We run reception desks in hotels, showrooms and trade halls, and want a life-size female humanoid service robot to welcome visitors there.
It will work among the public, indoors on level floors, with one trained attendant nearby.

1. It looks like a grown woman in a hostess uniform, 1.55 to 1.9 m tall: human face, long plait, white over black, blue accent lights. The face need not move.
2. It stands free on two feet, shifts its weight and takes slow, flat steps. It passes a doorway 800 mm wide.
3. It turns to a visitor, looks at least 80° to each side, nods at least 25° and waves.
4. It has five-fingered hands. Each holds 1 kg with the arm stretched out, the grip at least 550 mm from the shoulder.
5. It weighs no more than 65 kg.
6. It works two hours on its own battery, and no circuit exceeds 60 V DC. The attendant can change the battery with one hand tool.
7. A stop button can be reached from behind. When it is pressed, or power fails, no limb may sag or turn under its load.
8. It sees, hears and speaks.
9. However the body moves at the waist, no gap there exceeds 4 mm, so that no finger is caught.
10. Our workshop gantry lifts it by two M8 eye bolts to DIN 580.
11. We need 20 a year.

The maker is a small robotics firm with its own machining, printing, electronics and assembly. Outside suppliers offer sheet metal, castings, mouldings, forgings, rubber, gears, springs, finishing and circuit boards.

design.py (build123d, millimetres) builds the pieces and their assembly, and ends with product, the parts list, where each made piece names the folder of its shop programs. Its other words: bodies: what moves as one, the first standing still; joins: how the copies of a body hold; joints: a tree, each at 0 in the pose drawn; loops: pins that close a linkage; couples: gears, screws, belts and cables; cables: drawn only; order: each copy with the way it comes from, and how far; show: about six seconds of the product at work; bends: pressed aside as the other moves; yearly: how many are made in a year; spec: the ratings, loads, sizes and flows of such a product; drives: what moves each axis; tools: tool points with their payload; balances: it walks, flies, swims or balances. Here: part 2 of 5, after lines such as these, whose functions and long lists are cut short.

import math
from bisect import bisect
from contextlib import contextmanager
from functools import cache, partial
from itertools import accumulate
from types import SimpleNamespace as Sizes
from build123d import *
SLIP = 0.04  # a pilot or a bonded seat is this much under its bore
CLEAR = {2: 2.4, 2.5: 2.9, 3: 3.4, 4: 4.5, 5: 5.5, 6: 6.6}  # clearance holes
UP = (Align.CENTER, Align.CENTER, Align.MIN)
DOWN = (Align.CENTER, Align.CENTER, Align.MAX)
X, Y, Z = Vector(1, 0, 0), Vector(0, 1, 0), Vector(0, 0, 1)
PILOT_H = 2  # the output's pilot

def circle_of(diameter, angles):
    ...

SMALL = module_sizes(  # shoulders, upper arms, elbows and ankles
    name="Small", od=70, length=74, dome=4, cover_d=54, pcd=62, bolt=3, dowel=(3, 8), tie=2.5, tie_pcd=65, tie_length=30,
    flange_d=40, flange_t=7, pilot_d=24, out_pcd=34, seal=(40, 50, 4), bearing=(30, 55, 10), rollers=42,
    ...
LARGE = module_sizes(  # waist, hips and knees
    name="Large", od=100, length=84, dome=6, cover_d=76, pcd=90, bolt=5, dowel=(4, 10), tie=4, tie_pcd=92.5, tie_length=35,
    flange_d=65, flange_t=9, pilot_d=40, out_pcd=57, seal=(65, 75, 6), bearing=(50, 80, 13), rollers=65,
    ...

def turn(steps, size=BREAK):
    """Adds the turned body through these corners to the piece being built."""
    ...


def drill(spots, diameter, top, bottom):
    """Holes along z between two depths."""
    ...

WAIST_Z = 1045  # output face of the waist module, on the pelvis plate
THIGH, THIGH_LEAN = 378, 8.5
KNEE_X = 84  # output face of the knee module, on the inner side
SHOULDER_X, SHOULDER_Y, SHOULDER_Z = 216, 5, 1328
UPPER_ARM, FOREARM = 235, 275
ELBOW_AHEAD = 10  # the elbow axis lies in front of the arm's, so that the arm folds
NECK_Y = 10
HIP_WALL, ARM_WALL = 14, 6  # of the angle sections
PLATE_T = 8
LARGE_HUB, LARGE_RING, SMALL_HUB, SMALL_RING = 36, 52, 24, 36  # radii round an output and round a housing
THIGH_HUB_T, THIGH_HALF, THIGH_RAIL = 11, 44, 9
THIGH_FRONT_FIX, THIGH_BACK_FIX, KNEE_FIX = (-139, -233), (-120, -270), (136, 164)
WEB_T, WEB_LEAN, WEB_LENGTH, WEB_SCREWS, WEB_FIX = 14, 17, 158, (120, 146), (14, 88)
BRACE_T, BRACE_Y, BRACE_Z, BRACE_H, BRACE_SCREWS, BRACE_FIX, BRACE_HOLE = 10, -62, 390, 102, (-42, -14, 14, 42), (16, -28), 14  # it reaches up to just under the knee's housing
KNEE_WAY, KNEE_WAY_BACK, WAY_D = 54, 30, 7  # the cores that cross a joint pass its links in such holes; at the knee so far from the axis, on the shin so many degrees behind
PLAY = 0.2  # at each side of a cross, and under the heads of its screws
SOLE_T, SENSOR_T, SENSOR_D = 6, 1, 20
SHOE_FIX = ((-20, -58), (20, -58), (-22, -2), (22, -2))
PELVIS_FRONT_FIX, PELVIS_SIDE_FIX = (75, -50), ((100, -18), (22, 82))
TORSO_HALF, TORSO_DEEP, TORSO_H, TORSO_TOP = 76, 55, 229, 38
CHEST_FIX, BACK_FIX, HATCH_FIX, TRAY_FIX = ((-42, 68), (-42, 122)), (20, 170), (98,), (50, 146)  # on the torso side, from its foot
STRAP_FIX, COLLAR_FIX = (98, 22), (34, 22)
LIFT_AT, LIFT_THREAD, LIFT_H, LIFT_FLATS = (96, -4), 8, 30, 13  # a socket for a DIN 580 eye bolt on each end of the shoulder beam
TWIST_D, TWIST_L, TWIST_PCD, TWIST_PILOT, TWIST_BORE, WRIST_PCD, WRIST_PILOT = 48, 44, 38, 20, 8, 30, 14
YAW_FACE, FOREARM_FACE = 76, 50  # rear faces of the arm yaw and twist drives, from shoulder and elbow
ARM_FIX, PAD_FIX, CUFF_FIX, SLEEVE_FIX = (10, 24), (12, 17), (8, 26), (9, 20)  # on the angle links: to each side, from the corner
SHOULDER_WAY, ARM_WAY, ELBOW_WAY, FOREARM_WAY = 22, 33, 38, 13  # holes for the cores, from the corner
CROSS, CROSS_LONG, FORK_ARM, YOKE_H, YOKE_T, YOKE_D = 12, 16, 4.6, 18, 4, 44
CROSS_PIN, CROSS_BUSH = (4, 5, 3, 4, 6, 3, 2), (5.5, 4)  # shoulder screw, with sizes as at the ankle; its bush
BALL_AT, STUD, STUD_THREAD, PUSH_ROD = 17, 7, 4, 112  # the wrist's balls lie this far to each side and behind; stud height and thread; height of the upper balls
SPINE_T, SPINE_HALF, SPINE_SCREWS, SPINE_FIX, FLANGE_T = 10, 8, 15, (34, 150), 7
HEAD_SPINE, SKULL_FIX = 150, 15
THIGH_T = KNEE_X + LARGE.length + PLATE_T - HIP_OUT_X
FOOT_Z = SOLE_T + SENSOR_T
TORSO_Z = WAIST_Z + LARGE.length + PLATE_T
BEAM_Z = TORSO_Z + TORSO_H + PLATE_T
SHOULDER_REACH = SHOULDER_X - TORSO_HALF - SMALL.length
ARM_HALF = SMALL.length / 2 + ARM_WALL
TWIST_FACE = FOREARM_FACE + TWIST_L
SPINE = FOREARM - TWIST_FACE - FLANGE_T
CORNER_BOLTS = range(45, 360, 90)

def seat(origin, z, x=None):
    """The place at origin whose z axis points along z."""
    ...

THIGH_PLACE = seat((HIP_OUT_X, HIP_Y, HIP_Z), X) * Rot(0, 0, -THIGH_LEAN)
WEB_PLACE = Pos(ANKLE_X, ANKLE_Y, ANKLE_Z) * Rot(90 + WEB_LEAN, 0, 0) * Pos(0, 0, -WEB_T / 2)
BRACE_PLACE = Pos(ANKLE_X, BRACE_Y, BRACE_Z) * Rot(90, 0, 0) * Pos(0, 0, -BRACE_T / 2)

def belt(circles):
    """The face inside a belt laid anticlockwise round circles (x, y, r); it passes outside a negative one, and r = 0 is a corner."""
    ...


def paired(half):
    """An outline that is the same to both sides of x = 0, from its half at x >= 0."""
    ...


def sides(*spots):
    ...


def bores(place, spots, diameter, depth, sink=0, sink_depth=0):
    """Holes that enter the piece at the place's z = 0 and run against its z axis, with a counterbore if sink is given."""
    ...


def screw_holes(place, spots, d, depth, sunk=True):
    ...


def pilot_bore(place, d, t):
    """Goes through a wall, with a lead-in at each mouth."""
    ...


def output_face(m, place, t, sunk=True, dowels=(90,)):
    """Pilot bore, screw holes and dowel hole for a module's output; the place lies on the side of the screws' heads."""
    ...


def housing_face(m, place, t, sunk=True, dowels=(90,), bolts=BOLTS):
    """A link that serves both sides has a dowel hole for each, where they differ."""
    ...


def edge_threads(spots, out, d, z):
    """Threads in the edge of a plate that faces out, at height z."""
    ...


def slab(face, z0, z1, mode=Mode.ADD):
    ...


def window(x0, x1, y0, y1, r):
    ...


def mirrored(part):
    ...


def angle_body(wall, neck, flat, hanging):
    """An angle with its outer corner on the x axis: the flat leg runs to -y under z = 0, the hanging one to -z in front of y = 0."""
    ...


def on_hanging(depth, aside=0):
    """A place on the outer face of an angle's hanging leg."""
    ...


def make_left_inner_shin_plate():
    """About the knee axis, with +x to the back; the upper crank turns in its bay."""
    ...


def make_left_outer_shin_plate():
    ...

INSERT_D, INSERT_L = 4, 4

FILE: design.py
def make_shoulder_link():
    with BuildPart() as link:
        angle_body(ARM_WALL, 22, (ARM_HALF, SMALL_HUB), (SHOULDER_REACH, SMALL_RING))
        output_face(SMALL, Pos(0, -ARM_HALF), ARM_WALL, sunk=False, dowels=(270,))
        housing_face(SMALL, on_hanging(SHOULDER_REACH), ARM_WALL)
        bores(on_hanging(SHOULDER_WAY), [(0, 0)], WAY_D, ARM_WALL)
        bores(on_hanging(PAD_FIX[1]), sides((PAD_FIX[0], 0)), 3, ARM_WALL)
    return link.part


def make_upper_arm_link():
    with BuildPart() as link:
        angle_body(ARM_WALL, 15, (ARM_HALF, SMALL_RING), (YAW_FACE, SMALL_HUB))
        housing_face(SMALL, Pos(0, -ARM_HALF) * Rot(0, 0, 90), ARM_WALL, sunk=False, dowels=(150, 210))
        output_face(SMALL, on_hanging(YAW_FACE), ARM_WALL)
        bores(on_hanging(ARM_WAY), [(0, 0)], WAY_D, ARM_WALL)
        bores(on_hanging(ARM_FIX[1]), sides((ARM_FIX[0], 0)), CLEAR[3], ARM_WALL)
    return link.part


ELBOW_DROP = UPPER_ARM - YAW_FACE - SMALL.length


@cache
def make_left_elbow_link():
    with BuildPart() as link:
        angle_body(ARM_WALL, 15, (ARM_HALF, SMALL_HUB), (ELBOW_DROP, SMALL_RING, ELBOW_AHEAD))
        output_face(SMALL, Pos(0, -ARM_HALF), ARM_WALL, sunk=False)
        housing_face(SMALL, on_hanging(ELBOW_DROP, ELBOW_AHEAD), ARM_WALL)
        bores(on_hanging(CUFF_FIX[1]), sides((CUFF_FIX[0], 0)), 3, ARM_WALL)
        bores(on_hanging(ELBOW_WAY, ELBOW_AHEAD), [(0, 0)], WAY_D, ARM_WALL)
    return link.part


@cache
def make_left_forearm_link():
    with BuildPart() as link:
        angle_body(ARM_WALL, 14, (ARM_HALF, TWIST_D / 2), (FOREARM_FACE, SMALL_HUB, ELBOW_AHEAD))
        pilot_bore(Pos(0, -ARM_HALF), TWIST_PILOT, ARM_WALL)
        screw_holes(Pos(0, -ARM_HALF), circle_of(TWIST_PCD, CORNER_BOLTS), 3, ARM_WALL, sunk=False)
        output_face(SMALL, on_hanging(FOREARM_FACE, ELBOW_AHEAD), ARM_WALL, dowels=(270,))
        bores(on_hanging(FOREARM_WAY), [(0, 0)], WAY_D, ARM_WALL)
        bores(on_hanging(SLEEVE_FIX[1]), sides((SLEEVE_FIX[0], 0)), 3, ARM_WALL)
    return link.part


def make_twist_actuator_case():
    """Its output face lies on z = 0 and looks up."""
    with BuildPart() as case:
        turn([(39, 1), (TWIST_D, 1), (TWIST_D, TWIST_L), (TWIST_PILOT - SLIP, TWIST_L), (TWIST_PILOT - SLIP, TWIST_L + 2), (TWIST_BORE + 3, TWIST_L + 2), (TWIST_BORE + 3, 10.2), (39, 10.2)])
        drill(circle_of(TWIST_PCD, CORNER_BOLTS), 3, TWIST_L - 8, TWIST_L)
    return case.part


def make_twist_actuator_output():
    with BuildPart() as output:
        turn([(TWIST_BORE, -PILOT_H), (WRIST_PILOT - SLIP, -PILOT_H), (WRIST_PILOT - SLIP, 0), (38.8, 0), (38.8, 10), (TWIST_BORE + 2.8, 10), (TWIST_BORE + 2.8, TWIST_L), (TWIST_BORE, TWIST_L)])
        drill(circle_of(WRIST_PCD, CORNER_BOLTS), 3, 0, 8)
    return output.part


def make_forearm_flange():
    """Lies on the twist output with z = 0; the spine stands on it."""
    with BuildPart() as flange:
        Cylinder(YOKE_D / 2, FLANGE_T, align=UP)
        pilot_bore(Pos(0, 0, FLANGE_T), WRIST_PILOT, FLANGE_T)
        screw_holes(Pos(0, 0, FLANGE_T), circle_of(WRIST_PCD, CORNER_BOLTS), 3, FLANGE_T, sunk=False)
        screw_holes(Rot(180, 0, 0), sides((SPINE_SCREWS, 0)), 3, FLANGE_T)
    return flange.part


def spine_outline(length, top):
    """Fork round the cross at the origin, a shank, and a head that carries the upper balls; top: the head's end."""
    gap, wide = CROSS / 2 + PLAY, BALL_AT + 4
    arm = gap + FORK_ARM
    return belt(paired([(gap - 3, 12, -3), (gap + 0.5, -4.5, 0.5), (arm - 1, -4, 1), (arm - 4, 20, 4), (SPINE_HALF + 6, 34, -6), (SPINE_HALF + 4, PUSH_ROD - 10, -4),
                        (wide - 2, PUSH_ROD - 4, 2), (wide - 2, length - 2, 2), *top]))


def spine_features(length):
    arm = CROSS / 2 + PLAY + FORK_ARM
    bores(Pos(0, 0, SPINE_T), sides((BALL_AT, PUSH_ROD)), STUD_THREAD, SPINE_T)
    for s in (1, -1):
        bores(seat((s * arm, 0, SPINE_T / 2), s * X), [(0, 0)], CROSS_BUSH[0], FORK_ARM)
        edge_threads([(s * SPINE_SCREWS, length)], Y, 3, SPINE_T / 2)


def make_forearm_spine():
    with BuildPart() as spine:
        slab(spine_outline(SPINE, [(10, SPINE - 1, 1), (4, SPINE - 12, -5)]), 0, SPINE_T)
        spine_features(SPINE)
        slab(window(-11, 11, PUSH_ROD + 8, SPINE_FIX[1] - 8, 6), 0, SPINE_T, Mode.SUBTRACT)
        bores(Pos(0, 0, SPINE_T), [(0, y) for y in SPINE_FIX], CLEAR[3], SPINE_T)
    return spine.part


def make_head_spine():
    with BuildPart() as spine:
        slab(spine_outline(HEAD_SPINE, []), 0, SPINE_T)
        spine_features(HEAD_SPINE)
        slab(window(-8, 8, PUSH_ROD + 2, HEAD_SPINE - 10, 6), 0, SPINE_T, Mode.SUBTRACT)
    return spine.part


def make_wrist_yoke():
    """About the cardan's centre: two lugs for the cross, and two ears for the lower balls."""
    gap, floor = CROSS_LONG / 2 + PLAY, YOKE_T - YOKE_H
    with BuildPart() as yoke:
        with Locations((0, 0, -YOKE_H)):
            Cylinder(YOKE_D / 2 + 1, YOKE_T, align=UP)
        for s in (1, -1):
            slab(window(-4.2, 4.2, *sorted((s * gap, s * (gap + FORK_ARM))), 1), floor, 4)
            slab(window(*sorted((s * (BALL_AT - 3.5), s * (BALL_AT + 3.5))), BALL_AT - STUD - 5, BALL_AT - STUD, 0.5), floor, 4)
            bores(seat((0, s * (gap + FORK_ARM), 0), s * Y), [(0, 0)], CROSS_BUSH[0], FORK_ARM)
            bores(seat((s * BALL_AT, BALL_AT - STUD, 0), Y), [(0, 0)], STUD_THREAD, 5)
        bores(Pos(0, 0, floor), [(0, 0)], WRIST_PILOT, YOKE_T)
        screw_holes(Pos(0, 0, floor), circle_of(WRIST_PCD, CORNER_BOLTS), 3, YOKE_T, sunk=False)
    return yoke.part


def make_wrist_cable_bush():
    """Lines a pilot bore from its free side; its collar lies on z = 0."""
    with BuildPart() as bush:
        turn([(WRIST_PILOT - 2, -1), (WRIST_PILOT + 1.6, -1), (WRIST_PILOT + 1.6, 0), (WRIST_PILOT - SLIP, 0), (WRIST_PILOT - SLIP, 1.8), (WRIST_PILOT - 2, 1.8)], 0.3)
    return bush.part


STUD_BALL, PUSH_D, PUSH_CASE = 6, 14, 74


def ball_socket():
    """A cup round the origin that opens to -y."""
    with Locations((0, -1.3, 0)):
        Cylinder(4.4, 5.5, rotation=(-90, 0, 0), align=UP)
    Sphere(STUD_BALL / 2 + 0.04, rotation=(90, 0, 0), mode=Mode.SUBTRACT)


def make_push_actuator_case():
    """Hangs from its upper ball."""
    with BuildPart() as case:
        turn([(0, 3.5), (4, 3.5), (4, 12), (PUSH_D, 12), (PUSH_D, PUSH_CASE), (4.1, PUSH_CASE), (4.1, 26), (0, 26)])
        ball_socket()
    return case.part


def make_push_actuator_rod():
    """Stands on its lower ball."""
    with BuildPart() as rod:
        with Locations((0, 0, 3.5)):
            Cylinder(2, 60, align=UP)
        ball_socket()
    return rod.part


def make_push_actuator_stud():
    """Its ball's centre is the origin, its thread points to -z."""
    with BuildPart() as stud:
        Sphere(STUD_BALL / 2)
        Cone(2.8, 1, STUD, align=DOWN)
        with BuildSketch(Plane.XY.offset(-STUD)):
            RegularPolygon(3, 6, major_radius=False)
        extrude(amount=1.5)
        with Locations((0, 0, -STUD)):
            Cylinder(STUD_THREAD / 2, 5, align=DOWN)
    return stud.part


def make_right_inner_shin_plate():
    return mirrored(make_left_inner_shin_plate())


def make_right_outer_shin_plate():
    return mirrored(make_left_outer_shin_plate())


def make_right_elbow_link():
    return mirrored(make_left_elbow_link())


def make_right_forearm_link():
    return mirrored(make_left_forearm_link())


# ---------------------------------------------------------------- skins
# A skin is rows of (z, x0, x1, y0, y1, a, b). On an oval skin a and b say how full the front and the back are (2 is an ellipse);
# on a faceted one they are the width and the depth of the front chamfers. Shells are layers of a skin, trimmed by outlines.
WALL = 2.5
BOND = 0.2  # glue line between two layers
UNDER = WALL + BOND  # a layer that lies under another starts here
SEAM = 0.3  # half the gap between two shells
FIT, FLANGE = 0.25, 2.5  # an inlay's gap all round in its slot, and the flange by which it is bonded
SCRIBE = (1, 0.6)  # width and depth of a panel line
FAR = 400
POST_D, POST_FLOOR, TAB_T = 9, 3, 4
LED = (8, 4, 1.6)


class Skin:
    def __init__(self, *rows, facets=False, relief=None, step=24, points=8, ruled=False, dome=False, focus=0):
        self.rows, self.facets, self.relief, self.step, self.points, self.ruled, self.dome, self.focus = rows, facets, relief, step, points, ruled, dome, focus


def symmetric(*rows):
    return [(z, -half, half, *rest) for z, half, *rest in rows]


def even_rows(rows, step):
    """Rows at even steps, on curves that pass through the given ones and never overshoot them."""
    runs = [math.hypot(b[0] - a[0], sum(abs(v - u) for u, v in zip(a[1:5], b[1:5])) / 4) for a, b in zip(rows, rows[1:])]
    rates = [[(v - u) / h for u, v in zip(a, b)] for a, b, h in zip(rows, rows[1:], runs)]
    slopes = [rates[0], *([2 * p * q / (p + q) if p * q > 0 else 0 for p, q in zip(a, b)] for a, b in zip(rates, rates[1:])), rates[-1]]
    starts, count, out = [0, *accumulate(runs)], max(round(sum(runs) / step), 3), []
    for i in range(count + 1):
        k = min(bisect(starts, i * starts[-1] / count) - 1, len(runs) - 1)
        t, h = (i * starts[-1] / count - starts[k]) / runs[k], runs[k]
        out.append([(1 + 2 * t) * (1 - t) ** 2 * a + t * (1 - t) ** 2 * h * p + t * t * (3 - 2 * t) * b + t * t * (t - 1) * h * q
                    for a, b, p, q in zip(rows[k], rows[k + 1], slopes[k], slopes[k + 1])])
    return out


def inset_rows(skin, inset):
    """The rows of the surface that lies inset under the skin; it runs a little past the skin's open ends."""
    rows = skin.rows if skin.ruled else even_rows(skin.rows, skin.step)
    out, last = [], len(rows) - 1
    for k, row in enumerate(rows):
        below, above = rows[max(k - 1, 0)], rows[min(k + 1, last)]
        flares = [s * (above[i] - below[i]) / (above[0] - below[0]) for i, s in zip(range(1, 5), (-1, 1, -1, 1))]
        rise = inset * math.sin(math.atan(sum(flares) / 4))
        if k == 0 or k == last and not skin.dome:
            rise = inset * (0.2 if k else -0.2)
        edges = [row[i] + s * (flare * rise - inset * math.hypot(1, flare)) for i, s, flare in zip(range(1, 5), (-1, 1, -1, 1), flares)]
        out.append((row[0] + rise, *edges, *(v - 0.58 * inset * skin.facets for v in row[5:])))
    return out


def oval_point(skin, row, angle):
    z, x0, x1, y0, y1, front_power, back_power = row
    across, ahead = math.sin(angle), math.cos(angle)
    power = front_power if ahead > 0 else back_power
    reach = (abs(across) ** power + abs(ahead) ** power) ** (-1 / power)
    x, y = (x0 + x1 + (x1 - x0) * reach * across) / 2, (y0 + y1 - (y1 - y0) * reach * ahead) / 2
    return Vector(*(skin.relief(x, y, z) if skin.relief else (x, y)), z)


def oval_section(skin, row):
    count = 4 * skin.points
    angles = [math.pi * (2 * k / count - 1) for k in range(count)]
    spots = [oval_point(skin, row, a - skin.focus * math.sin(a) + 0.1 * (not skin.focus)) for a in angles]
    return Wire([Edge.make_spline(spots, periodic=True, parameters=list(range(count + 1)))])


def facet_section(row, inset):
    z, x0, x1, y0, y1, a, b = row
    r, back = 9 - inset, 0.9 * min(a, b)
    points = [(x0 + a, y0), (x1 - a, y0), (x1, y0 + b), (x1, y1 - back), (x1 - back, y1), (x0 + back, y1), (x0, y1 - back), (x0, y0 + b)]
    sharp = Face(Wire.make_polygon([(x, y, z) for x, y in points]))
    return sharp.fillet_2d(r, sharp.vertices()).outer_wire()


@cache
def body(skin, inset=0):
    rows = inset_rows(skin, inset)
    return Solid.make_loft([facet_section(row, inset) if skin.facets else oval_section(skin, row) for row in rows], skin.ruled)


@cache
def layer(skin, outer=0, inner=WALL):
    return body(skin, outer).cut(body(skin, inner))


def flat_outline(points, radius=0):
    face = Face(Wire.make_polygon([(u, v, 0) for u, v in points]))
    return face.fillet_2d(radius, face.vertices()) if radius else face


def from_front(points, y0=-FAR, y1=FAR, radius=0):
    """The prism along y through an outline of (x, z)."""
    return Solid.extrude(Plane((0, y0, 0), X, -Y) * flat_outline(points, radius), Y * (y1 - y0))


def from_side(points, x0=-FAR, x1=FAR, radius=0):
    """The prism along x through an outline of (y, z)."""
    return Solid.extrude(Plane((x0, 0, 0), Y, X) * flat_outline(points, radius), X * (x1 - x0))


def block(x=(-FAR, FAR), y=(-FAR, FAR), z=(-FAR, 5 * FAR)):
    return Solid.make_box(x[1] - x[0], y[1] - y[0], z[1] - z[0], Plane((x[0], y[0], z[0])))


def peg(diameter, at, out, length=FAR / 2):
    return Solid.make_cylinder(diameter / 2, length, Plane(at, z_dir=out))


def stroke(path, width):
    """The outline of a line of that width."""
    spots = [Vector(*p) for p in path]
    ways = [(b - a).normalized() for a, b in zip(spots, spots[1:])]
    mitres = [(a + b).cross(Z) * (width / 2 / (1 + a.dot(b))) for a, b in zip(ways[:1] + ways, ways + ways[-1:])]
    return [tuple(p + m)[:2] for p, m in zip(spots, mitres)] + [tuple(p - m)[:2] for p, m in zip(spots[::-1], mitres[::-1])]


def widened(outline, by):
    """An outline, pushed out all round."""
    spots = [Vector(*p) for p in outline]
    ways = [(b - a).normalized() for a, b in zip(spots, spots[1:] + spots[:1])]
    by *= math.copysign(1, sum(a.cross(b).Z for a, b in zip(spots, spots[1:] + spots[:1])))
    return [tuple(p + (a + b).cross(Z) * (by / (1 + a.dot(b))))[:2] for p, a, b in zip(spots, ways[-1:] + ways, ways)]


def across(path):
    """A path from x = 0 outward, continued to the other side."""
    return [(-x, z) for x, z in reversed(path) if x] + list(path)


def flipped(solid):
    return solid.mirror(Plane.YZ)


def keep(solid):
    add(solid, mode=Mode.INTERSECT)


def remove(*solids):
    add(list(solids), mode=Mode.SUBTRACT)


def clipped(solid, skin, inset):
    return (solid & body(skin, inset)).solids()[0]


def screw_posts(skin, inset, spots, out, diameter=POST_D):
    """Posts from the frame out to the wall, for screws that go in from outside."""
    add([clipped(peg(diameter, at, out), skin, inset) for at in spots])
    remove(*[peg(CLEAR[3], at, out, POST_FLOOR) for at in spots], *[peg(6.2, Vector(at) + out * POST_FLOOR, out) for at in spots])


def insert_posts(skin, inset, spots, out, diameter=POST_D):
    """Posts from the frame out to the wall, with a hole for a brass insert."""
    add([clipped(peg(diameter, at, out), skin, inset) for at in spots])
    remove(*[peg(INSERT_D, at, out, INSERT_L + 2) for at in spots])


def tabs(skin, inset, spots, out):
    """Flat tabs from the wall that lie on the frame, for upright screws."""
    for at in spots:
        add(clipped(Solid.make_box(FAR / 2, 12, TAB_T, Plane(Vector(at) - out * 5 - Z.cross(out) * 6, out, Z)), skin, inset))
    remove(*[peg(CLEAR[3], at, Z, TAB_T) for at in spots])


def scribe(skin, *prisms, inset=0):
    """Panel lines."""
    remove(*[prism.cut(body(skin, inset + SCRIBE[1])) for prism in prisms])


def inlay(skin, inset, prism, wall=WALL, inner=None):
    """A light with a flat back, or a dark panel that ends at inner. It goes into its slot from inside, and its flange is bonded behind the wall; prism gives its outline, grown by so much."""
    with BuildPart() as piece:
        add(clipped(prism(0), skin, inset))
        add(clipped(prism(FLANGE), skin, wall + BOND))
        if inner:
            remove(body(skin, inner))
    return piece.part


def make_led_module():
    with BuildPart() as led:
        Box(*LED, align=UP)
    return led.part


# ---------------------------------------------------------------- torso shells, about the robot's standing frame
def bust(x, y, z):
    return x, y - (y < 0) * min(-y / 60, 1) ** 2 * 19 * math.exp(-((abs(x) - 56) / 52) ** 2 - ((z - 1208) / (46 if z < 1208 else 62)) ** 2) * (1 + math.exp(-abs(x) * 224 / 52 ** 2))


TORSO = Skin(*symmetric((1066, 124, -93, 104, 2.6, 2.9), (1105, 125, -94, 104, 2.6, 2.9), (1140, 128, -96, 107, 2.8, 3), (1200, 133, -100, 110, 3, 2.9), (1260, 136, -99, 112, 3, 2.9),
                        (1320, 139, -88, 112, 3.2, 3), (1360, 139, -70, 101, 3.6, 3.3), (1386, 132, -51, 84, 3.4, 3.4), (1401, 104, -37, 68, 2.8, 2.8), (1408, 50, -22, 48, 2.4, 2.4)),
             relief=bust, step=20, points=10, dome=True)
BELLY_SPLIT, CHEST_SPLIT = 1076, SHOULDER_Y
CHEST_HEM = [(0, 1150), (22, 1150), (38, 1135), (84, 1132), (112, 1150), (150, 1182)]
BACK_HEM = [(0, 1142), (100, 1142), (150, 1182)]
BIB = [(0, 1345), (60, 1345), (76, 1384), (76, 1440)]
BIB_BACK = 74
EPAULETTE = [(-58, 1342), (-54, 1372), (-32, 1392), (40, 1392), (58, 1372), (60, 1342)]
STRAP = [(84, 1342), (170, 1342), (170, 1440), (84, 1440)]
EMBLEM, EMBLEM_BACK = [(0, 1291), (12, 1291), (39, 1334), (35, 1340), (0, 1340)], -73
STERNUM = [(0, 1158), (17, 1158), (33, 1186), (14, 1218), (0, 1218)]
FLANK_LIGHT, FLANK_BACK = [(-66, 1270), (-40, 1230), (-46, 1196), (-68, 1182)], 104
UPPER_ARC, ARC_BACK = [(0, 1089), (24, 1090), (46, 1094), (66, 1102)], -70
LIGHT_W = 5
BUTTON_Z, BUTTON_D, BUTTON_Y = 1133, 19, -96
CAMERA, CAMERA_Y, CAMERA_Z = (90, 25, 25), -72, 1366
COLLAR_EYE_Z, COLLAR_TRIM = 1401, [(24, 1398), (40, 1405), (49, 1416)]
HATCH = [(0, 1166), (88, 1166), (88, 1300), (0, 1300)]  # the battery passes it
CHEST_LINES = ([(22, 1294), (70, 1286), (102, 1279), (120, 1262)], [(36, 1187), (70, 1177), (98, 1184)])
DECK_D = 160  # belly and hip covers end in flat decks round this opening, which overlap at every angle of the waist and leave no gap for a finger
STOP_HEAD, STOP_WELL = 30, 42
STOP_AT, CHARGE_AT, FAN_AT, BACK_PAD, PANEL_T = (0, 1335), (-42, 1335), (44, 1332), 95, 3
FAN_FIX, SPEAKER_AT, CAMERA_FIX = ((-16, 16), (16, -16)), (0, 92, 1110), 22.5
BADGE, BADGE_AT = (84, 46, 2), (98, -97, 1313)
SHOULDER_HOLE = SMALL.od + 5
LIFT_PROUD = 1  # each lifting socket stands this far out of its shoulder plate, so that the eye bolt's collar bears on steel
LIFT_CAP, LIFT_CAP_Z, LIFT_BOSS = (16, 19.5), BEAM_Z + LIFT_H - LIFT_PROUD, 7  # a plug closes the socket and the hole round it
LIFT_PLUG_HEAD, LIFT_PLUG_L, LIFT_PLUG_SLOT = 1.6, 10, (1.6, 0.8)


def upward(hem, top=1500):
    return paired(list(hem) + [(hem[-1][0], top)])


def grown(outline, by):
    """A half outline, pushed out from x = 0 and from its middle height."""
    middle = (min(z for _, z in outline) + max(z for _, z in outline)) / 2
    return [(x + by * bool(x), z + math.copysign(by, z - middle)) for x, z in outline]


def torso_openings():
    strap = from_front([(x - 2 * SEAM, z - 2 * SEAM) for x, z in STRAP])
    return [from_front(paired(grown(BIB, 2 * SEAM)), y1=BIB_BACK + 2 * SEAM), strap, flipped(strap), peg(SHOULDER_HOLE, (-FAR / 2, SHOULDER_Y, SHOULDER_Z), X, FAR)]


def side_spots(spots, s=1):
    return [Vector(s * TORSO_HALF, SHOULDER_Y + y, TORSO_Z + z) for y, z in spots]


def back_spots(heights):
    return [Vector(s * (TORSO_HALF - PLATE_T / 2), SHOULDER_Y + TORSO_DEEP, TORSO_Z + z) for z in heights for s in (1, -1)]


def flank_light(grow):
    return from_side(widened(stroke(FLANK_LIGHT, LIGHT_W), grow), FLANK_BACK)


def emblem(grow):
    return from_front(widened(paired(EMBLEM), grow), y1=EMBLEM_BACK)


def make_chest_shell():
    with BuildPart() as chest:
        add(layer(TORSO))
        keep(from_front(upward(CHEST_HEM), y1=CHEST_SPLIT - SEAM))
        add(layer(TORSO, -1.5, 1) & from_front(paired(STERNUM), y1=0, radius=0))
        remove(*torso_openings(), emblem(FIT), flank_light(FIT), flipped(flank_light(FIT)))
        lines = [from_front(stroke(line, SCRIBE[0]), y1=0) for line in CHEST_LINES]
        scribe(TORSO, *lines, *map(flipped, lines))
        for s in (1, -1):
            screw_posts(TORSO, 1, side_spots(CHEST_FIX, s), s * X)
        add(block((BADGE_AT[0] - 30, BADGE_AT[0] - 10), (BADGE_AT[1], -60), (BADGE_AT[2] - 6, BADGE_AT[2] + 6)).cut(body(TORSO, 1)))  # seat of the badge
    return chest.part


def make_back_shell():
    with BuildPart() as back:
        add(layer(TORSO))
        keep(from_front(upward(BACK_HEM), y0=CHEST_SPLIT + SEAM))
        add(clipped(block((-60, 66), (BACK_PAD, FAR), (1310, 1360)), TORSO, 1))
        remove(*torso_openings(), from_front(paired(grown(HATCH, 2 * SEAM)), y0=0))
        remove(peg(STOP_WELL, (STOP_AT[0], BACK_PAD + PANEL_T, STOP_AT[1]), Y), peg(16, (STOP_AT[0], 0, STOP_AT[1]), Y))
        remove(peg(20, (CHARGE_AT[0], BACK_PAD + PANEL_T, CHARGE_AT[1]), Y), peg(12, (CHARGE_AT[0], 0, CHARGE_AT[1]), Y))
        remove(*[block((FAN_AT[0] - 15, FAN_AT[0] + 15), (0, FAR), (FAN_AT[1] + z - 2, FAN_AT[1] + z + 2)) for z in range(-9, 10, 6)])
        remove(*[peg(INSERT_D, (FAN_AT[0] + x, BACK_PAD, FAN_AT[1] + z), Y, INSERT_L + 2) for x, z in FAN_FIX])
        screw_posts(TORSO, 1, back_spots(BACK_FIX), Y)
    return back.part


def make_service_hatch():
    with BuildPart() as hatch:
        add(layer(TORSO))
        keep(from_front(paired(HATCH), y0=0))
        remove(*[block((x - 2, x + 2), (0, FAR), (1184, 1208)) for x in range(-42, 43, 12)])
        screw_posts(TORSO, 1, back_spots(HATCH_FIX), Y)
    return hatch.part


@cache
def make_left_shoulder_plate():
    with BuildPart() as plate:
        add(layer(TORSO, -2, 1))
        keep(from_front(STRAP))
        add(from_side(EPAULETTE, 100, TORSO_HALF + SMALL.length - 6, 12).cut(body(TORSO, -0.5), from_side(widened(EPAULETTE, -3)[1:-1] + [(49, 1330), (-49, 1330)], radius=9)))
        remove(peg(SHOULDER_HOLE, (0, SHOULDER_Y, SHOULDER_Z), X))
        screw_posts(TORSO, -0.5, [(*STRAP_FIX, BEAM_Z)], Z)
        add(peg(LIFT_CAP[0] + 5, (*LIFT_AT, LIFT_CAP_Z - LIFT_BOSS), Z, LIFT_BOSS))
        remove(peg(LIFT_CAP[0], (*LIFT_AT, BEAM_Z), Z), peg(LIFT_CAP[0] + 5, (*LIFT_AT, LIFT_CAP_Z), Z))
    return plate.part


def make_hole_plug():
    """Screwed into the lifting socket in place of the eye bolt; its head bears on z = 0."""
    (width, depth), head = LIFT_PLUG_SLOT, LIFT_CAP[1]
    with BuildPart() as plug:
        turn([(0, -LIFT_PLUG_HEAD), (head, -LIFT_PLUG_HEAD), (head, 0), (LIFT_THREAD, 0), (LIFT_THREAD, LIFT_PLUG_L), (0, LIFT_PLUG_L)], 0)
        with Locations((0, 0, LIFT_PLUG_HEAD)):
            Box(width, head / 2, depth, align=DOWN, mode=Mode.SUBTRACT)
    return plug.part


NECK_R = 45
COLLAR = Skin(*symmetric((1376, 68, -58, 72, 2.4, 2.4), (1398, 64, -53, 70, 2.3, 2.3), (1412, 55, -45, 65, 2.1, 2.1), (1423, 52, -42, 62, 2, 2)), step=12)


def camera_bar(grow, y0, y1):
    w, h = CAMERA[0] / 2 + grow, CAMERA[1] / 2 + grow
    return from_front([(-w, CAMERA_Z - h), (w, CAMERA_Z - h), (w, CAMERA_Z + h), (-w, CAMERA_Z + h)], y0, y1, h - 0.5)


@cache
def make_left_collar_trim():
    with BuildPart() as trim:
        add(layer(COLLAR, -2, -BOND))
        keep(from_front(stroke(COLLAR_TRIM, 6), y1=0))
    return trim.part


def make_collar():
    with BuildPart() as collar:
        add(layer(TORSO, 0.5, 3.5))
        keep(from_front(paired(BIB), y1=BIB_BACK))
        add(body(COLLAR).cut(body(TORSO, 2)))
        add(camera_bar(2.5, CAMERA_Y, CAMERA_Y + CAMERA[2] + 2))
        add(peg(17, (0, -56, COLLAR_EYE_Z), Y, 12))
        remove(peg(2 * NECK_R + 5, (0, NECK_Y, 1381), Z), camera_bar(0.1, -FAR, CAMERA_Y + CAMERA[2]), peg(10, (0, -60, COLLAR_EYE_Z), Y, 12), peg(4, (0, -50, COLLAR_EYE_Z), Y, 16))
        remove(block((-14, 14), (CAMERA_Y + 20, -40), (CAMERA_Z - 7, CAMERA_Z + 7)), *[peg(CLEAR[3], (x, CAMERA_Y, CAMERA_Z), Y, 30) for x in (CAMERA_FIX, -CAMERA_FIX)])
        for x, y in sides(COLLAR_FIX):
            s = math.copysign(1, x)
            add(block(sorted((x - 5 * s, x + 20 * s)), (y - 6, y + 6), (BEAM_Z, BEAM_Z + TAB_T)))
            add(clipped(block(sorted((x + 15 * s, x + 20 * s)), (y - 6, y + 6), (BEAM_Z, 1440)), TORSO, 1.5))
            remove(peg(CLEAR[3], (x, y, BEAM_Z), Z, TAB_T))
    return collar.part


def make_depth_camera():
    with BuildPart() as camera:
        add(Pos(0, 0, -CAMERA_Z) * camera_bar(0, 0, CAMERA[2] - 1))
        remove(*[peg(d, (x, 0, 0), Y, 1) for x, d in ((-30, 10), (-12, 7), (6, 9), (30, 10))], *[peg(3, (x, CAMERA[2] - 6, 0), Y) for x in (CAMERA_FIX, -CAMERA_FIX)])
    return camera.part


def make_microphone():
    with BuildPart() as capsule:
        Cylinder(4.9, 5, align=DOWN)
    return capsule.part


def upper_arc(grow):
    return from_front(widened(stroke(across(UPPER_ARC), LIGHT_W), grow), y1=ARC_BACK)


@cache
def belly_layer():
    return body(TORSO, UNDER).cut(body(TORSO, UNDER + WALL) & block(z=(BELLY_SPLIT + 1 + WALL, 5 * FAR)), peg(DECK_D, Z * (BELLY_SPLIT - 20), Z, 30))


def make_front_belly_cover():
    with BuildPart() as belly:
        add(belly_layer())
        keep(from_front(paired([(0, BELLY_SPLIT + 1), (150, BELLY_SPLIT + 1), (150, 1178), (120, 1168), (84, 1146), (40, 1148), (24, 1160), (0, 1160)]), y1=CHEST_SPLIT - SEAM))
        add(peg(30, (0, BUTTON_Y, BUTTON_Z), Y, 8))
        remove(upper_arc(FIT), peg(16, (0, -FAR / 2, BUTTON_Z), Y))
    return belly.part


def make_back_belly_cover():
    with BuildPart() as belly:
        add(belly_layer())
        keep(from_front(paired([(0, BELLY_SPLIT + 1), (150, BELLY_SPLIT + 1), (150, 1192), (100, 1152), (0, 1152)]), y0=CHEST_SPLIT + SEAM))
        add(clipped(peg(44, SPEAKER_AT, Y), TORSO, UNDER + 1))
        remove(peg(35, SPEAKER_AT, Y, 3), *[block((x - 2, x + 2), (0, FAR), (1095, 1125)) for x in range(-42, 43, 12)])
    return belly.part


def make_upper_belly_light():
    return inlay(TORSO, UNDER - 0.5, upper_arc, UNDER + WALL)


def make_chest_light():
    return inlay(TORSO, -0.5, emblem)


@cache
def make_left_flank_light():
    with BuildPart() as light:
        add(inlay(TORSO, -0.5, flank_light))
        remove(*[peg(POST_D + 2 * FIT, at, X) for at in side_spots(CHEST_FIX)])
    return light.part


def make_name_badge():
    with BuildPart() as badge:
        slab(window(-BADGE[0] / 2, BADGE[0] / 2, -BADGE[1] / 2, BADGE[1] / 2, 2), 0, BADGE[2])
    return badge.part


# ---------------------------------------------------------------- pelvis shells
def groin(x, y, z):
    return x, y + (y < 0) * 26 * math.exp(-(x / 42) ** 2) / (1 + math.exp((z - 846) / 16))


PELVIS = Skin(*symmetric((742, 205, -119, 116, 5.5, 2.8), (786, 204, -114, 148, 5.5, 2.9), (825, 202, -110, 170, 5, 3.1), (870, 197, -108, 177, 4, 3.4), (920, 183, -108, 174, 3.1, 3.8),
                         (970, 158, -102, 158, 2.8, 3.9), (1010, 137, -96, 132, 2.6, 3.5), (1045, 128, -93, 113, 2.6, 3.4), (1086, 121, -90, 101, 2.6, 2.9)), relief=groin, points=12)
GROIN = [(17, 803), (30, 835), (62, 885), (104, 902), (150, 898), (230, 888)]
FLAP_HEM, FLAP_END, FLAP_T = [(230, 852), (188, 856), (158, 818), (90, 772), (44, 752), (24, 752)], 19, 2
PELVIS_SPLIT = [(112, 1100), (100, 1000), (112, 950), (112, 780)]
BUCKLE = [(0, 934), (54, 934), (72, 958), (72, 992), (60, 996), (0, 996)]
BUCKLE_FACE, BUCKLE_Y, BUCKLE_SLOT, BUCKLE_PROUD = ((55, 937), (52, 992)), -118, (41, 943), 3
BELT_FRONT = [(72.6, 958), (128, 952), (142, 914), (230, 914), (230, 1060), (126, 1044), (108, 1008), (72.6, 996)]

BELT_SIDE = [(-FAR, 900), (40, 900), (54, 960), (84, 1000), (84, 1046), (-FAR, 1046)]
BELT_VENT, BELT_VENTS = ((-52, 926), (-43, 984)), 11
LOWER_ARC = [(0, 1028), (26, 1029), (44, 1033), (57, 1041), (65, 1053)]
DIMPLE = (84, 922)
FLAP_LAP = 12  # the flaps reach this far under the covers
BELT_LINE, BELT_SCREW, BELT_OUT = [(-4, 920), (-14, 1024)], Vector(171.5, 22, 945), Vector(2, 0, 1).normalized()


def lower_arc(grow):
    return from_front(widened(stroke(across(LOWER_ARC), LIGHT_W), grow), y1=ARC_BACK)


def pelvis_front(grow):
    return from_front(paired([(x + grow, z) for x, z in PELVIS_SPLIT]), y1=0)


@cache
def pelvis_layer():
    deck = BELLY_SPLIT - 1 - WALL
    holes = [peg(d, (x, y, deck - 1), Z) for d, spots in ((DECK_D, [(0, 0)]), (7, sides(PELVIS_FRONT_FIX, *PELVIS_SIDE_FIX))) for x, y in spots]  # the small ones let a driver through
    return (body(PELVIS) & block(z=(800, deck + WALL))).cut(body(PELVIS, WALL) & block(z=(0, deck)), *holes)


def leg_opening():
    """What the thigh swings in."""
    return from_front(GROIN + [(230, 700), (17, 700)], y1=20).fuse(from_side([(FLAP_END, 700), (FAR, 700), (FAR, 790), (146, 806), (108, 842), (62, 870), (FLAP_END, 872)], 17))


@cache
def make_left_hip_flap():
    """Soft, so that the thigh pushes it aside. Its whole upper edge is bonded under the front cover and the hip cover, so the glue is sheared and not peeled."""
    with BuildPart() as flap:
        add(layer(PELVIS, UNDER, UNDER + FLAP_T))
        keep(from_front(stroke(GROIN, 2 * FLAP_LAP)[:len(GROIN) - 1:-1] + FLAP_HEM + GROIN[:1], y1=FLAP_END))
    return flap.part


def make_lower_belly_light():
    return inlay(PELVIS, -0.5, lower_arc)


def make_pelvis_front_cover():
    with BuildPart() as cover:
        add(pelvis_layer())
        keep(pelvis_front(-SEAM))
        remove(leg_opening(), flipped(leg_opening()))
        for x, z in sides(DIMPLE):
            add(clipped(peg(24, (x, -92, z), -Y), PELVIS, 1))
            remove(peg(19, (x, -95, z), -Y))
        tabs(PELVIS, 1, [(x, y, WAIST_Z) for x, y in sides(PELVIS_FRONT_FIX)], -Y)
        remove(lower_arc(FIT))
    return cover.part


@cache
def make_left_hip_cover():
    with BuildPart() as cover:
        add(pelvis_layer())
        keep(block(x=(SEAM, FAR)))
        remove(pelvis_front(SEAM), leg_opening())
        tabs(PELVIS, 1, [(*PELVIS_SIDE_FIX[0], WAIST_Z)], X)
        tabs(PELVIS, 1, [(*PELVIS_SIDE_FIX[1], WAIST_Z)], Y)
        add(peg(POST_D, BELT_SCREW - BELT_OUT * 8, BELT_OUT, 6.5))
        remove(peg(INSERT_D, BELT_SCREW - BELT_OUT * (INSERT_L + 2.5), BELT_OUT))
    return cover.part


def make_belt_buckle():
    (low_x, low_z), (top_x, top_z) = BUCKLE_FACE
    face = [(0, low_z), (low_x - 5, low_z), (low_x - 2, 960), (top_x + 1, 984), (top_x - 4, top_z), (0, top_z)]
    with BuildPart() as buckle:
        add(Solid.make_loft([(Plane((0, y, 0), X, -Y) * flat_outline(paired(outline))).outer_wire() for y, outline in ((-85, BUCKLE), (-103, BUCKLE), (BUCKLE_Y, face))], True))
        remove(body(PELVIS, -BOND), block((-BUCKLE_SLOT[0], BUCKLE_SLOT[0]), (-FAR, 0), (BUCKLE_SLOT[1] - 2, BUCKLE_SLOT[1] + 2)))
    return buckle.part


@cache
def make_left_belt_plate():
    (y0, z0), (y1, z1) = BELT_VENT
    vents = [(y0 + (y1 - y0) * k / (BELT_VENTS - 1), z0 + (z1 - z0) * k / (BELT_VENTS - 1)) for k in range(BELT_VENTS)]
    with BuildPart() as plate:
        add(layer(PELVIS, -BUCKLE_PROUD, -BOND))
        keep(from_front(BELT_FRONT))
        keep(from_side(BELT_SIDE))
        remove(*[block((0, FAR), (y - 7, y + 7), (z - 1.4, z + 1.4)) for y, z in vents])
        scribe(PELVIS, from_side(stroke(BELT_LINE, SCRIBE[0]), 0), inset=-BUCKLE_PROUD)
        remove(peg(CLEAR[3], BELT_SCREW - BELT_OUT, BELT_OUT), peg(6.2, BELT_SCREW + BELT_OUT * 1.5, BELT_OUT))
    return plate.part


# ---------------------------------------------------------------- leg shells
THIGH_SKIN = Skin((545, 73, 181, -130, 16, 22, 22), (580, 64, 183, -127, 24, 27, 26), (625, 49, 187, -123, 36, 33, 32), (680, 36, 193, -118, 50, 41, 37), (760, 31, 196, -108, 68, 45, 38),
                  (830, 32, 192, -97, 72, 50, 42), (880, 35, 180, -88, 68, 54, 44), facets=True, step=45)
THIGH_SPLIT, THIGH_FOOT = -22, 556
THIGH_WHITE = [(20, THIGH_FOOT), (210, THIGH_FOOT), (210, 846), (180, 842), (156, 806), (156, 758), (60, 672), (20, 712)]
THIGH_BLACK = [(20, 700), (60, 660), (166, 750), (210, 800), (210, 826), (172, 829), (160, 821), (135, 817), (95, 802), (45, 783), (34, 765), (20, 765)]
THIGH_RELIEF = [(-20, 850), (-6, 804), (60, 804), (60, 850)]  # behind the hip plate, where the hip cover passes as the leg swings out
THIGH_DIMPLE, DIMPLE_D = (96, -104, 756), 34
THIGH_INSET, THIGH_INSET_BACK, PANEL_BACK = [(96, 579), (152, 577), (146, 694), (76, 631)], -100, 4.2
THIGH_LIGHTS = ([(115, 588), (108, 612), (96, 631)], [(138, 589), (136, 622), (127, 652)])
HIP_PLATE = [(-70, 668), (-30, 648), (26, 654), (62, 694), (68, 790), (46, 834), (-4, 848), (-50, 834), (-78, 780)]
HIP_PLATE_X, HIP_PLATE_EDGE = 215, 10
KNEE_SKIN = Skin((406, 88, 166, -94, 0, 16, 14), (450, 80, 176, -126, 0, 22, 20), (496, 78, 179, -141, 0, 20, 24), (560, 78, 179, -129, 0, 18, 18), facets=True, ruled=True)
KNEE_PLATE = [(-FAR, 448), (-118, 448), (-116, 486), (-88, 500), (-88, 549), (-FAR, 549)]
KNEE_COVER = [(-FAR, 421), (-94, 421), (-104, 440), (-116, 470), (-116, 554), (-FAR, 554)]
KNEE_PAD = 2
SHIN_SKIN = Skin((66, 90, 153, -65, 40, 15, 13), (110, 82, 161, -73, 40, 19, 14), (165, 72.5, 169.5, -85, 40, 25, 15), (215, 72.5, 169.5, -95, 40, 27, 17), (285, 72.5, 170, -109, 40, 29, 24),
                 (355, 72.5, 173, -119, 40, 28, 27), (420, 72.5, 174, -122, 40, 22, 22), (475, 72.5, 174, -122, 40, 22, 26), facets=True, step=50)
SHIN_SIDE = [(-FAR, 90), (-52, 81), (-10, 96), (-24, 170), (-26, 330), (-20, 380), (-30, 432), (-62, 440), (-98, 438), (-110, 422), (-FAR, 422)]
SHIN_STRIPE_X, SHIN_STRIPE, SHIN_LIGHT, STRIPE_W, SHIN_LIGHT_BACK = 123, (90, 306), (306, 339), (8, 11), -106


def thigh_spots():
    rail = THIGH_HALF - THIGH_RAIL
    return ([(THIGH_PLACE * Pos(rail, y, THIGH_T)).position for y in THIGH_FRONT_FIX], [(THIGH_PLACE * Pos(THIGH_HALF, y, THIGH_T / 2)).position for y in THIGH_BACK_FIX])


THIGH_BACKWARD = Plane(THIGH_PLACE).x_dir


def thigh_front_zone(grow):
    return block(y=(-FAR, THIGH_SPLIT + grow)).fuse(from_side([(-30, 540), (-18 + grow, 540), (6 + grow, 620), (30 + grow, 700), (36 + grow, 930), (-30, 930)], 160 - grow))


def thigh_inset(grow):
    return from_front(widened(THIGH_INSET, grow), y1=-60)


def thigh_light(k, grow):
    return from_front(widened(stroke(THIGH_LIGHTS[k], LIGHT_W), grow), y1=THIGH_INSET_BACK)


@cache
def make_left_thigh_shell():
    with BuildPart() as shell:
        add(layer(THIGH_SKIN))
        keep(from_front(THIGH_WHITE))
        keep(thigh_front_zone(-SEAM))
        remove(thigh_inset(FIT), from_side(THIGH_RELIEF))
        insert_posts(THIGH_SKIN, 1, thigh_spots()[0], X)
    return shell.part


@cache
def make_left_thigh_back_shell():
    with BuildPart() as shell:
        add(layer(THIGH_SKIN))
        keep(from_front([(20, THIGH_FOOT), (210, THIGH_FOOT), (210, 792), (150, 792), (20, 712)]))
        remove(thigh_front_zone(SEAM))
        screw_posts(THIGH_SKIN, 1, thigh_spots()[1], THIGH_BACKWARD)
    return shell.part


@cache
def make_left_thigh_top_cover():
    with BuildPart() as cover:
        add(layer(THIGH_SKIN, UNDER, UNDER + WALL))
        keep(from_front(THIGH_BLACK, y1=16))
        add(clipped(peg(DIMPLE_D + 5, Vector(THIGH_DIMPLE) + Y * 9, -Y), THIGH_SKIN, UNDER + 1))
        remove(block((20, 60), (THIGH_SPLIT - SEAM, FAR), (600, 745)), block((170, FAR), (-64, FAR)), peg(DIMPLE_D, Vector(THIGH_DIMPLE) + Y * 6.5, -Y))
    return cover.part


@cache
def make_left_thigh_inset():
    with BuildPart() as inset:
        add(inlay(THIGH_SKIN, 1, thigh_inset, inner=PANEL_BACK))
        remove(thigh_light(0, FIT), thigh_light(1, FIT))
    return inset.part


@cache
def make_left_inner_thigh_light():
    return inlay(THIGH_SKIN, 0.5, partial(thigh_light, 0), PANEL_BACK)


@cache
def make_left_outer_thigh_light():
    return inlay(THIGH_SKIN, 0.5, partial(thigh_light, 1), PANEL_BACK)


def shrunk(outline, by):
    middle = sum((Vector(*p) for p in outline), Vector()) / len(outline)
    return [tuple(Vector(*p) - (Vector(*p) - middle).normalized() * by)[:2] for p in outline]


@cache
def make_left_hip_plate():
    def rims(*levels):
        return Solid.make_loft([(Plane((x, 0, 0), Y, X) * flat_outline(shrunk(HIP_PLATE, by), 16)).outer_wire() for x, by in levels], True)

    with BuildPart() as plate:
        add(rims((178, 0), (HIP_PLATE_X - HIP_PLATE_EDGE, 0), (HIP_PLATE_X, HIP_PLATE_EDGE)))
        remove(body(THIGH_SKIN, -BOND), rims((170, 7), (HIP_PLATE_X - HIP_PLATE_EDGE - 1, 7), (HIP_PLATE_X - WALL - 1, 12)), rims((HIP_PLATE_X - 1, 20), (HIP_PLATE_X + 1, 19)))
        remove(from_front([(170, 790), (194, 790), (201, 815), (201, 860), (170, 860)]))  # the hip flap passes behind it
    return plate.part


KNEE_SPOTS = [(THIGH_PLACE * Pos(x, y - THIGH, THIGH_T)).position for x, y in circle_of(LARGE.pcd, KNEE_FIX)]


@cache
def make_left_knee_cover():
    with BuildPart() as cover:
        add(layer(KNEE_SKIN, UNDER, UNDER + 2))
        keep(from_side(KNEE_COVER))
    return cover.part


@cache
def make_left_knee_plate():
    with BuildPart() as plate:
        add(layer(KNEE_SKIN))
        keep(from_side(KNEE_PLATE))
        add([peg(POST_D, at, X, KNEE_PAD) for at in KNEE_SPOTS])
        remove(block((0, KNEE_X + 8), (-112, 0)), *[peg(CLEAR[3], at, X) for at in KNEE_SPOTS], *[peg(6.2, at + X * KNEE_PAD, X) for at in KNEE_SPOTS])
    return plate.part


def knee_disc(radius, t):
    """Covers the side of a knee, and the cores that run from the hollow shaft to their hole at +y."""
    slab(belt([(0, 0, radius), (0, KNEE_WAY, 6.2)]), 0, t)
    slab(belt([(0, 0, 22), (0, KNEE_WAY, 4.2)]), 0, t - 1.3, Mode.SUBTRACT)


def make_inner_knee_disc():
    with BuildPart() as disc:
        knee_disc(LARGE_HUB - 1, 4.4)
    return disc.part


OUTER_DISC = THIGH_PLACE * Pos(0, -THIGH, THIGH_T)


@cache
def make_left_outer_knee_disc():
    with BuildPart() as disc:
        knee_disc(LARGE_RING - 1, 5.4)
        remove(*[OUTER_DISC.inverse() * cut for cut in (from_side(widened(KNEE_PLATE, 2 * SEAM)), *[peg(POST_D + 4 * SEAM, at - X, X) for at in KNEE_SPOTS])])
    return disc.part


def shin_stripe(k, grow):
    """The dark stripe, or the light that carries it on upward."""
    (z0, z1), half = (SHIN_STRIPE, SHIN_LIGHT)[k], STRIPE_W[k] / 2 + grow
    return block((SHIN_STRIPE_X - half, SHIN_STRIPE_X + half), (-FAR, (-50, SHIN_LIGHT_BACK)[k]), (z0, z1 + grow) if k else (z0 - grow, z1))


def shin_spots():
    return [(WEB_PLACE * Pos(x, y, WEB_T)).position for x, y in sides(WEB_FIX)], [(BRACE_PLACE * Pos(x, y, BRACE_T)).position for x, y in sides(BRACE_FIX)]


@cache
def make_left_shin_shell():
    with BuildPart() as shell:
        add(layer(SHIN_SKIN))
        keep(from_side(SHIN_SIDE))
        remove(shin_stripe(0, FIT), shin_stripe(1, FIT))
        insert_posts(SHIN_SKIN, 1, shin_spots()[0], Plane(WEB_PLACE).z_dir)
        insert_posts(SHIN_SKIN, 1, shin_spots()[1], -Y)
    return shell.part


@cache
def make_left_shin_stripe():
    with BuildPart() as stripe:
        add(inlay(SHIN_SKIN, 0.8, partial(shin_stripe, 0), inner=PANEL_BACK))
        keep(block(z=(0, SHIN_STRIPE[1] - FIT)))
    return stripe.part


@cache
def make_left_shin_light():
    return inlay(SHIN_SKIN, -0.5, partial(shin_stripe, 1))


def last(x, y, z):
    """A shoe is widest at the ball of the foot."""
    return x * (0.84 + 0.2 * math.exp(-((y + 122) / 75) ** 2)), y


SHOE = Skin(*symmetric((4, 49, -168, 92, 2.7, 5), (16, 50, -169, 93, 2.7, 5), (30, 49, -162, 93, 2.6, 5), (42, 47, -138, 92, 2.6, 5), (51, 46, -98, 91, 2.8, 4.5), (58, 45, -52, 90, 3, 4)),
            relief=last, step=9, points=12)
SHOE_OPENING, SHOE_RIM = (25, -64), [(-56, 70), (-34, 44), (20, 38), (60, 52), (FAR, 56), (FAR, 70)]
SHOE_LINE = [(-58, 52), (-88, 35), (-78, 5)]


def make_shoe():
    """About the floor under the ankle."""
    with BuildPart() as shoe:
        add(layer(SHOE))
        keep(block(z=(SOLE_T + BOND, 57)))
        remove(from_side(SHOE_RIM), block((-SHOE_OPENING[0], SHOE_OPENING[0]), (SHOE_OPENING[1], 0), (34, 70)))
        scribe(SHOE, from_side(stroke(SHOE_LINE, SCRIBE[0])))
        for x, y in SHOE_FIX:
            tabs(SHOE, 1, [(x, y, FOOT_Z + PLATE_T)], X * math.copysign(1, x))
    return shoe.part


def make_sole():
    rim = oval_section(SHOE, (0, *SHOE.rows[1][1:]))
    with BuildPart() as sole:
        slab(Face(rim), 0, SOLE_T)
    return sole.part


# ---------------------------------------------------------------- arm shells, each about its own joint
ARM_SKIN = Skin((-153, -41, 43, -43, 41, 2.1, 2.1), (-120, -41, 43, -45, 41, 2.2, 2.2), (-76, -44, 44, -50, 43, 2.6, 2.3), (-35, -47, 47, -51, 44, 2.8, 2.6), (0, -48, 48, -50, 44, 3.4, 3.2),
                (22, -43, 43, -49, 43, 3.8, 3.4), (37, -31, 31, -45, 41, 3.8, 3.4), (44, -19, 19, -37, 35, 3.4, 3), (47, -7, 7, -22, 20, 3, 3), step=14, dome=True)
ARM_SPLIT, ARM_FOOT = 3, 1 - YAW_FACE - SMALL.length
ARM_SPOTS = [Vector(x, -ARM_HALF, ARM_FIX[1] - YAW_FACE) for x, _ in sides((ARM_FIX[0], 0))]
PAD_FRONT = [(-70, -22), (2, -22), (20, -4), (18, 20), (-10, 38), (-70, 42)]
PAD_BACK = [(-70, -30), (-10, -42), (30, -30), (42, 0), (30, 32), (-10, 43), (-70, 42)]
PAD_Y, PAD_BRIDGE = (-58, -52, ARM_HALF + 4.5, ARM_HALF + 7), -42  # the arm's cores run under the back plate
CUFF_SKIN = Skin((-56, -41, 49, -43, 40, 2.9, 2.6), (-25, -41, 49, -43, 41, 2.8, 2.6), (3, -41, 48, -43, 41, 2.5, 2.5))
CUFF_SIDE = [(-FAR, -1), (-FAR, -14), (-43, -26), (-31, -47), (FAR, -47), (FAR, -1)]
DISC_D, DISC_CAP_D, DISC_T = 72, 50, 7
SLEEVE_SKIN = Skin((-TWIST_FACE - 4, -40, 39, -29, 49, 2.1, 2.1), (-70, -44, 40, -30, 50, 2.3, 2.3), (-48, -49, 40, -31, 50, 2.8, 2.6), (-30, -49, 38, -31, 48, 2.8, 2.6), step=16)
SLEEVE_SIDE = [(-FAR, 1 - TWIST_FACE), (FAR, 1 - TWIST_FACE), (FAR, -34), (24, -34), (12, -40), (-20, -40), (-34, -62), (-FAR, -80)]
FOREARM_SKIN = Skin((-162, -32, 32, -29, 29, 2.6, 2.6), (-100, -35, 35, -34, 34, 2.5, 2.5), (-50, -38, 38, -38, 38, 2.3, 2.3), (3, -39, 39, -39, 39, 2.1, 2.1), step=40)
FOREARM_END, FOREARM_INSET, FOREARM_LINE = -156, (21, -24), 11
FOREARM_SPOTS = [y - SPINE - FLANGE_T for y in SPINE_FIX]


@cache
def make_left_arm_front_shell():
    with BuildPart() as shell:
        add(layer(ARM_SKIN))
        keep(block(y=(-FAR, ARM_SPLIT - SEAM), z=(ARM_FOOT, FAR)))
        insert_posts(ARM_SKIN, 1, ARM_SPOTS, -Y)
    return shell.part


@cache
def make_left_arm_back_shell():
    with BuildPart() as shell:
        add(layer(ARM_SKIN))
        keep(block(y=(ARM_SPLIT + SEAM, FAR), z=(ARM_FOOT, FAR)))
        remove(block(y=(SMALL.length / 2 - 5, FAR), z=(-42, FAR)), block((-FAR, -22), z=(-42, FAR)), block((-FAR, 22), (14, FAR), (0, FAR)))
        screw_posts(ARM_SKIN, 1, [at + Y * ARM_WALL for at in ARM_SPOTS], Y)
    return shell.part


PAD_SPOTS = [Vector(PAD_FIX[1] - SHOULDER_REACH, ARM_HALF, z) for z, _ in sides((PAD_FIX[0], 0))]


@cache
def make_left_shoulder_cap():
    face, front, back, rear = PAD_Y
    with BuildPart() as cap:
        add(Solid.make_loft([(Plane((0, y, 0), X, -Y) * flat_outline(shrunk(PAD_FRONT, by), 9)).outer_wire() for y, by in ((front, 0), (face + 3, 0), (face, 4))], True))
        add(from_front(PAD_BACK, back, rear, 9))
        add(from_side([(front - 1, 26), (front + 12, 39), (back - 10, 39), (back + 1, 30), (back + 2, 36), (back - 8, 42), (front + 10, 42), (front - 3, 32)], -69, PAD_BRIDGE))
        remove(from_front(shrunk(PAD_FRONT, 9), face - 1, face + 0.8, 6).cut(from_front(shrunk(PAD_FRONT, 10.5), face - 1, face + 0.8, 5)))
        add([peg(POST_D, at, Y, back + 1 - ARM_HALF) for at in PAD_SPOTS])
        remove(*[peg(CLEAR[3], at, Y) for at in PAD_SPOTS], *[peg(6.2, at + Y * POST_FLOOR, Y) for at in PAD_SPOTS])
    return cap.part


CUFF_SPOTS = [Vector(ARM_HALF, y, -CUFF_FIX[1]) for y, _ in sides((CUFF_FIX[0], 0))]


@cache
def make_left_elbow_cuff():
    with BuildPart() as cuff:
        add(layer(CUFF_SKIN))
        keep(from_side(CUFF_SIDE))
        remove(block((ARM_HALF - ARM_WALL - 1, ARM_HALF + 0.3), z=(-FAR, -19)))
        screw_posts(CUFF_SKIN, 1, CUFF_SPOTS, X)
    return cuff.part


def make_elbow_ring():
    """Lies on the elbow link with z = 0; the forearm's cores come in under it from +y."""
    with BuildPart() as disc:
        turn([(DISC_CAP_D - 6, -3), (DISC_CAP_D + 4, -3), (DISC_CAP_D + 4, 0), (DISC_D, 0), (DISC_D, 2 - DISC_T), (DISC_D - 6, -DISC_T), (DISC_CAP_D, -DISC_T), (DISC_CAP_D, -5), (DISC_CAP_D - 6, -5)])
        remove(block((-WAY_D / 2, WAY_D / 2), (0, FAR), (0, 3)))
    return disc.part


def make_elbow_cap():
    """Its tongue reaches up over the ring."""
    with BuildPart() as cap:
        turn([(0, 0), (DISC_CAP_D - 0.4, 0), (DISC_CAP_D - 0.4, -4), (DISC_CAP_D - 10, -4), (DISC_CAP_D - 12, -3), (0, -3)])
        slab(belt([(0, 15, 5), (0, 34, 9)]), DISC_T - 5 + FIT, 5.5)
        fillet(cap.edges().group_by(Axis.Z)[-1], 1.2)
    return cap.part


SLEEVE_SPOTS = [Vector(-ARM_HALF, ELBOW_AHEAD + y, SLEEVE_FIX[1] - FOREARM_FACE) for y, _ in sides((SLEEVE_FIX[0], 0))]


@cache
def make_left_elbow_sleeve():
    with BuildPart() as sleeve:
        add(layer(SLEEVE_SKIN))
        keep(from_side(SLEEVE_SIDE))
        remove(peg(SMALL.od + 10, (-ARM_HALF - 0.5, 0, 0), X))
        add(Solid.extrude(Plane((-ARM_HALF, 0, 0), Y, X) * belt([(0, 0, SMALL_HUB + 2), (ELBOW_AHEAD, -36, 17)]), X * -4.5))
        remove(from_side(stroke([(-2, 4), (ELBOW_AHEAD, -20), (ELBOW_AHEAD, FOREARM_WAY - FOREARM_FACE - 4)], 6), -ARM_HALF - 2.6, -ARM_HALF + 1))  # way of the cores
        remove(*[peg(CLEAR[3], at, -X) for at in SLEEVE_SPOTS], *[peg(6.2, at - X * POST_FLOOR, -X) for at in SLEEVE_SPOTS])
    return sleeve.part


def forearm_inset(s, grow=0):
    half, top = FOREARM_INSET
    return from_front(widened([(-half, top), (half, top), (half - 3, -FAR), (3 - half, -FAR)], grow), *sorted((0, s * FAR)), 4 + grow)


def forearm_half(s):
    """The dark panels lie on a ledge. One screw goes in from each side, into the other half."""
    upper, lower = sorted(FOREARM_SPOTS, reverse=True)
    with BuildPart() as cover:
        add(layer(FOREARM_SKIN))
        add([layer(FOREARM_SKIN, 1, 3.4) & forearm_inset(t, FLANGE) for t in (1, -1)])
        keep(block(x=sorted((s * SEAM, s * FAR)), z=(FOREARM_END, -1)))
        for t in (1, -1):
            remove(forearm_inset(t, -FLANGE), forearm_inset(t, FIT).cut(body(FOREARM_SKIN, 2 + BOND)))
        scribe(FOREARM_SKIN, *[block(y=(y - SCRIBE[0] / 2, y + SCRIBE[0] / 2), z=(-FAR, FOREARM_INSET[1])) for y in (FOREARM_LINE, -FOREARM_LINE)])
        insert_posts(FOREARM_SKIN, 1, [(s * SPINE_T / 2, 0, upper if s > 0 else lower)], s * X)
        screw_posts(FOREARM_SKIN, 1, [(s * SPINE_T / 2, 0, lower if s > 0 else upper)], s * X)
    return cover.part


def make_outer_forearm_cover():
    return forearm_half(1)


def make_inner_forearm_cover():
    return forearm_half(-1)


def make_forearm_inset():
    with BuildPart() as panel:
        add(layer(FOREARM_SKIN, -0.5, 2))
        keep(forearm_inset(1))
        keep(block(z=(FOREARM_END + 4, 0)))
    return panel.part


# ---------------------------------------------------------------- hand
# A finger turns about x, points to -z and curls to +y.
FINGER_W, FINGER_R, NOSE_W, DRIVE_TAIL, DRIVE_FIX = 19, 8.5, 9, 36, 29
TAIL_W, TAIL_AT, DRIVE_THREAD = 14, 10.5, 4.5  # behind its nose a drive widens for a 12 mm motor, which lies under the thread
FINGER, THUMB = (46, 44), (28, 28)
KNUCKLE_KEY, KNUCKLE_PIN, LINK_PIN, LINK_T, LINK_EYE, LINK_ARM, LINK_ANGLE, HUB_D = (4, 18), (3, 18), (2, 10), 1.5, 2.3, 6.2, 45, 7.5
LINK_X, LINK_PLAY = NOSE_W / 2 + 0.3, 0.05
KNUCKLE_Z, FINGER_Y = -116, (-33, -11, 11, 33)
THUMB_AT, THUMB_DROP, THUMB_REACH = Vector(-3, -40, -48), 45, (45, 33)
PALM = Skin((-109, -13, 12, -45, 45, 5, 5), (-70, -16, 13, -45, 43, 4.5, 4.5), (-42, -17, 15, -39, 36, 3.5, 3.5), (-15, -19, 19, -23, 23, 2.3, 2.3), step=14)
PALM_END, PALM_BACK, COVER_FIX = KNUCKLE_Z + 10, 9, ((-22, -67), (22, -67))
LINK_BASE = Vector(0, LINK_ARM * math.cos(math.radians(LINK_ANGLE)), LINK_ARM * math.sin(math.radians(LINK_ANGLE)))
LINK_TIP = Vector(0, -LINK_BASE.Y, LINK_BASE.Z)
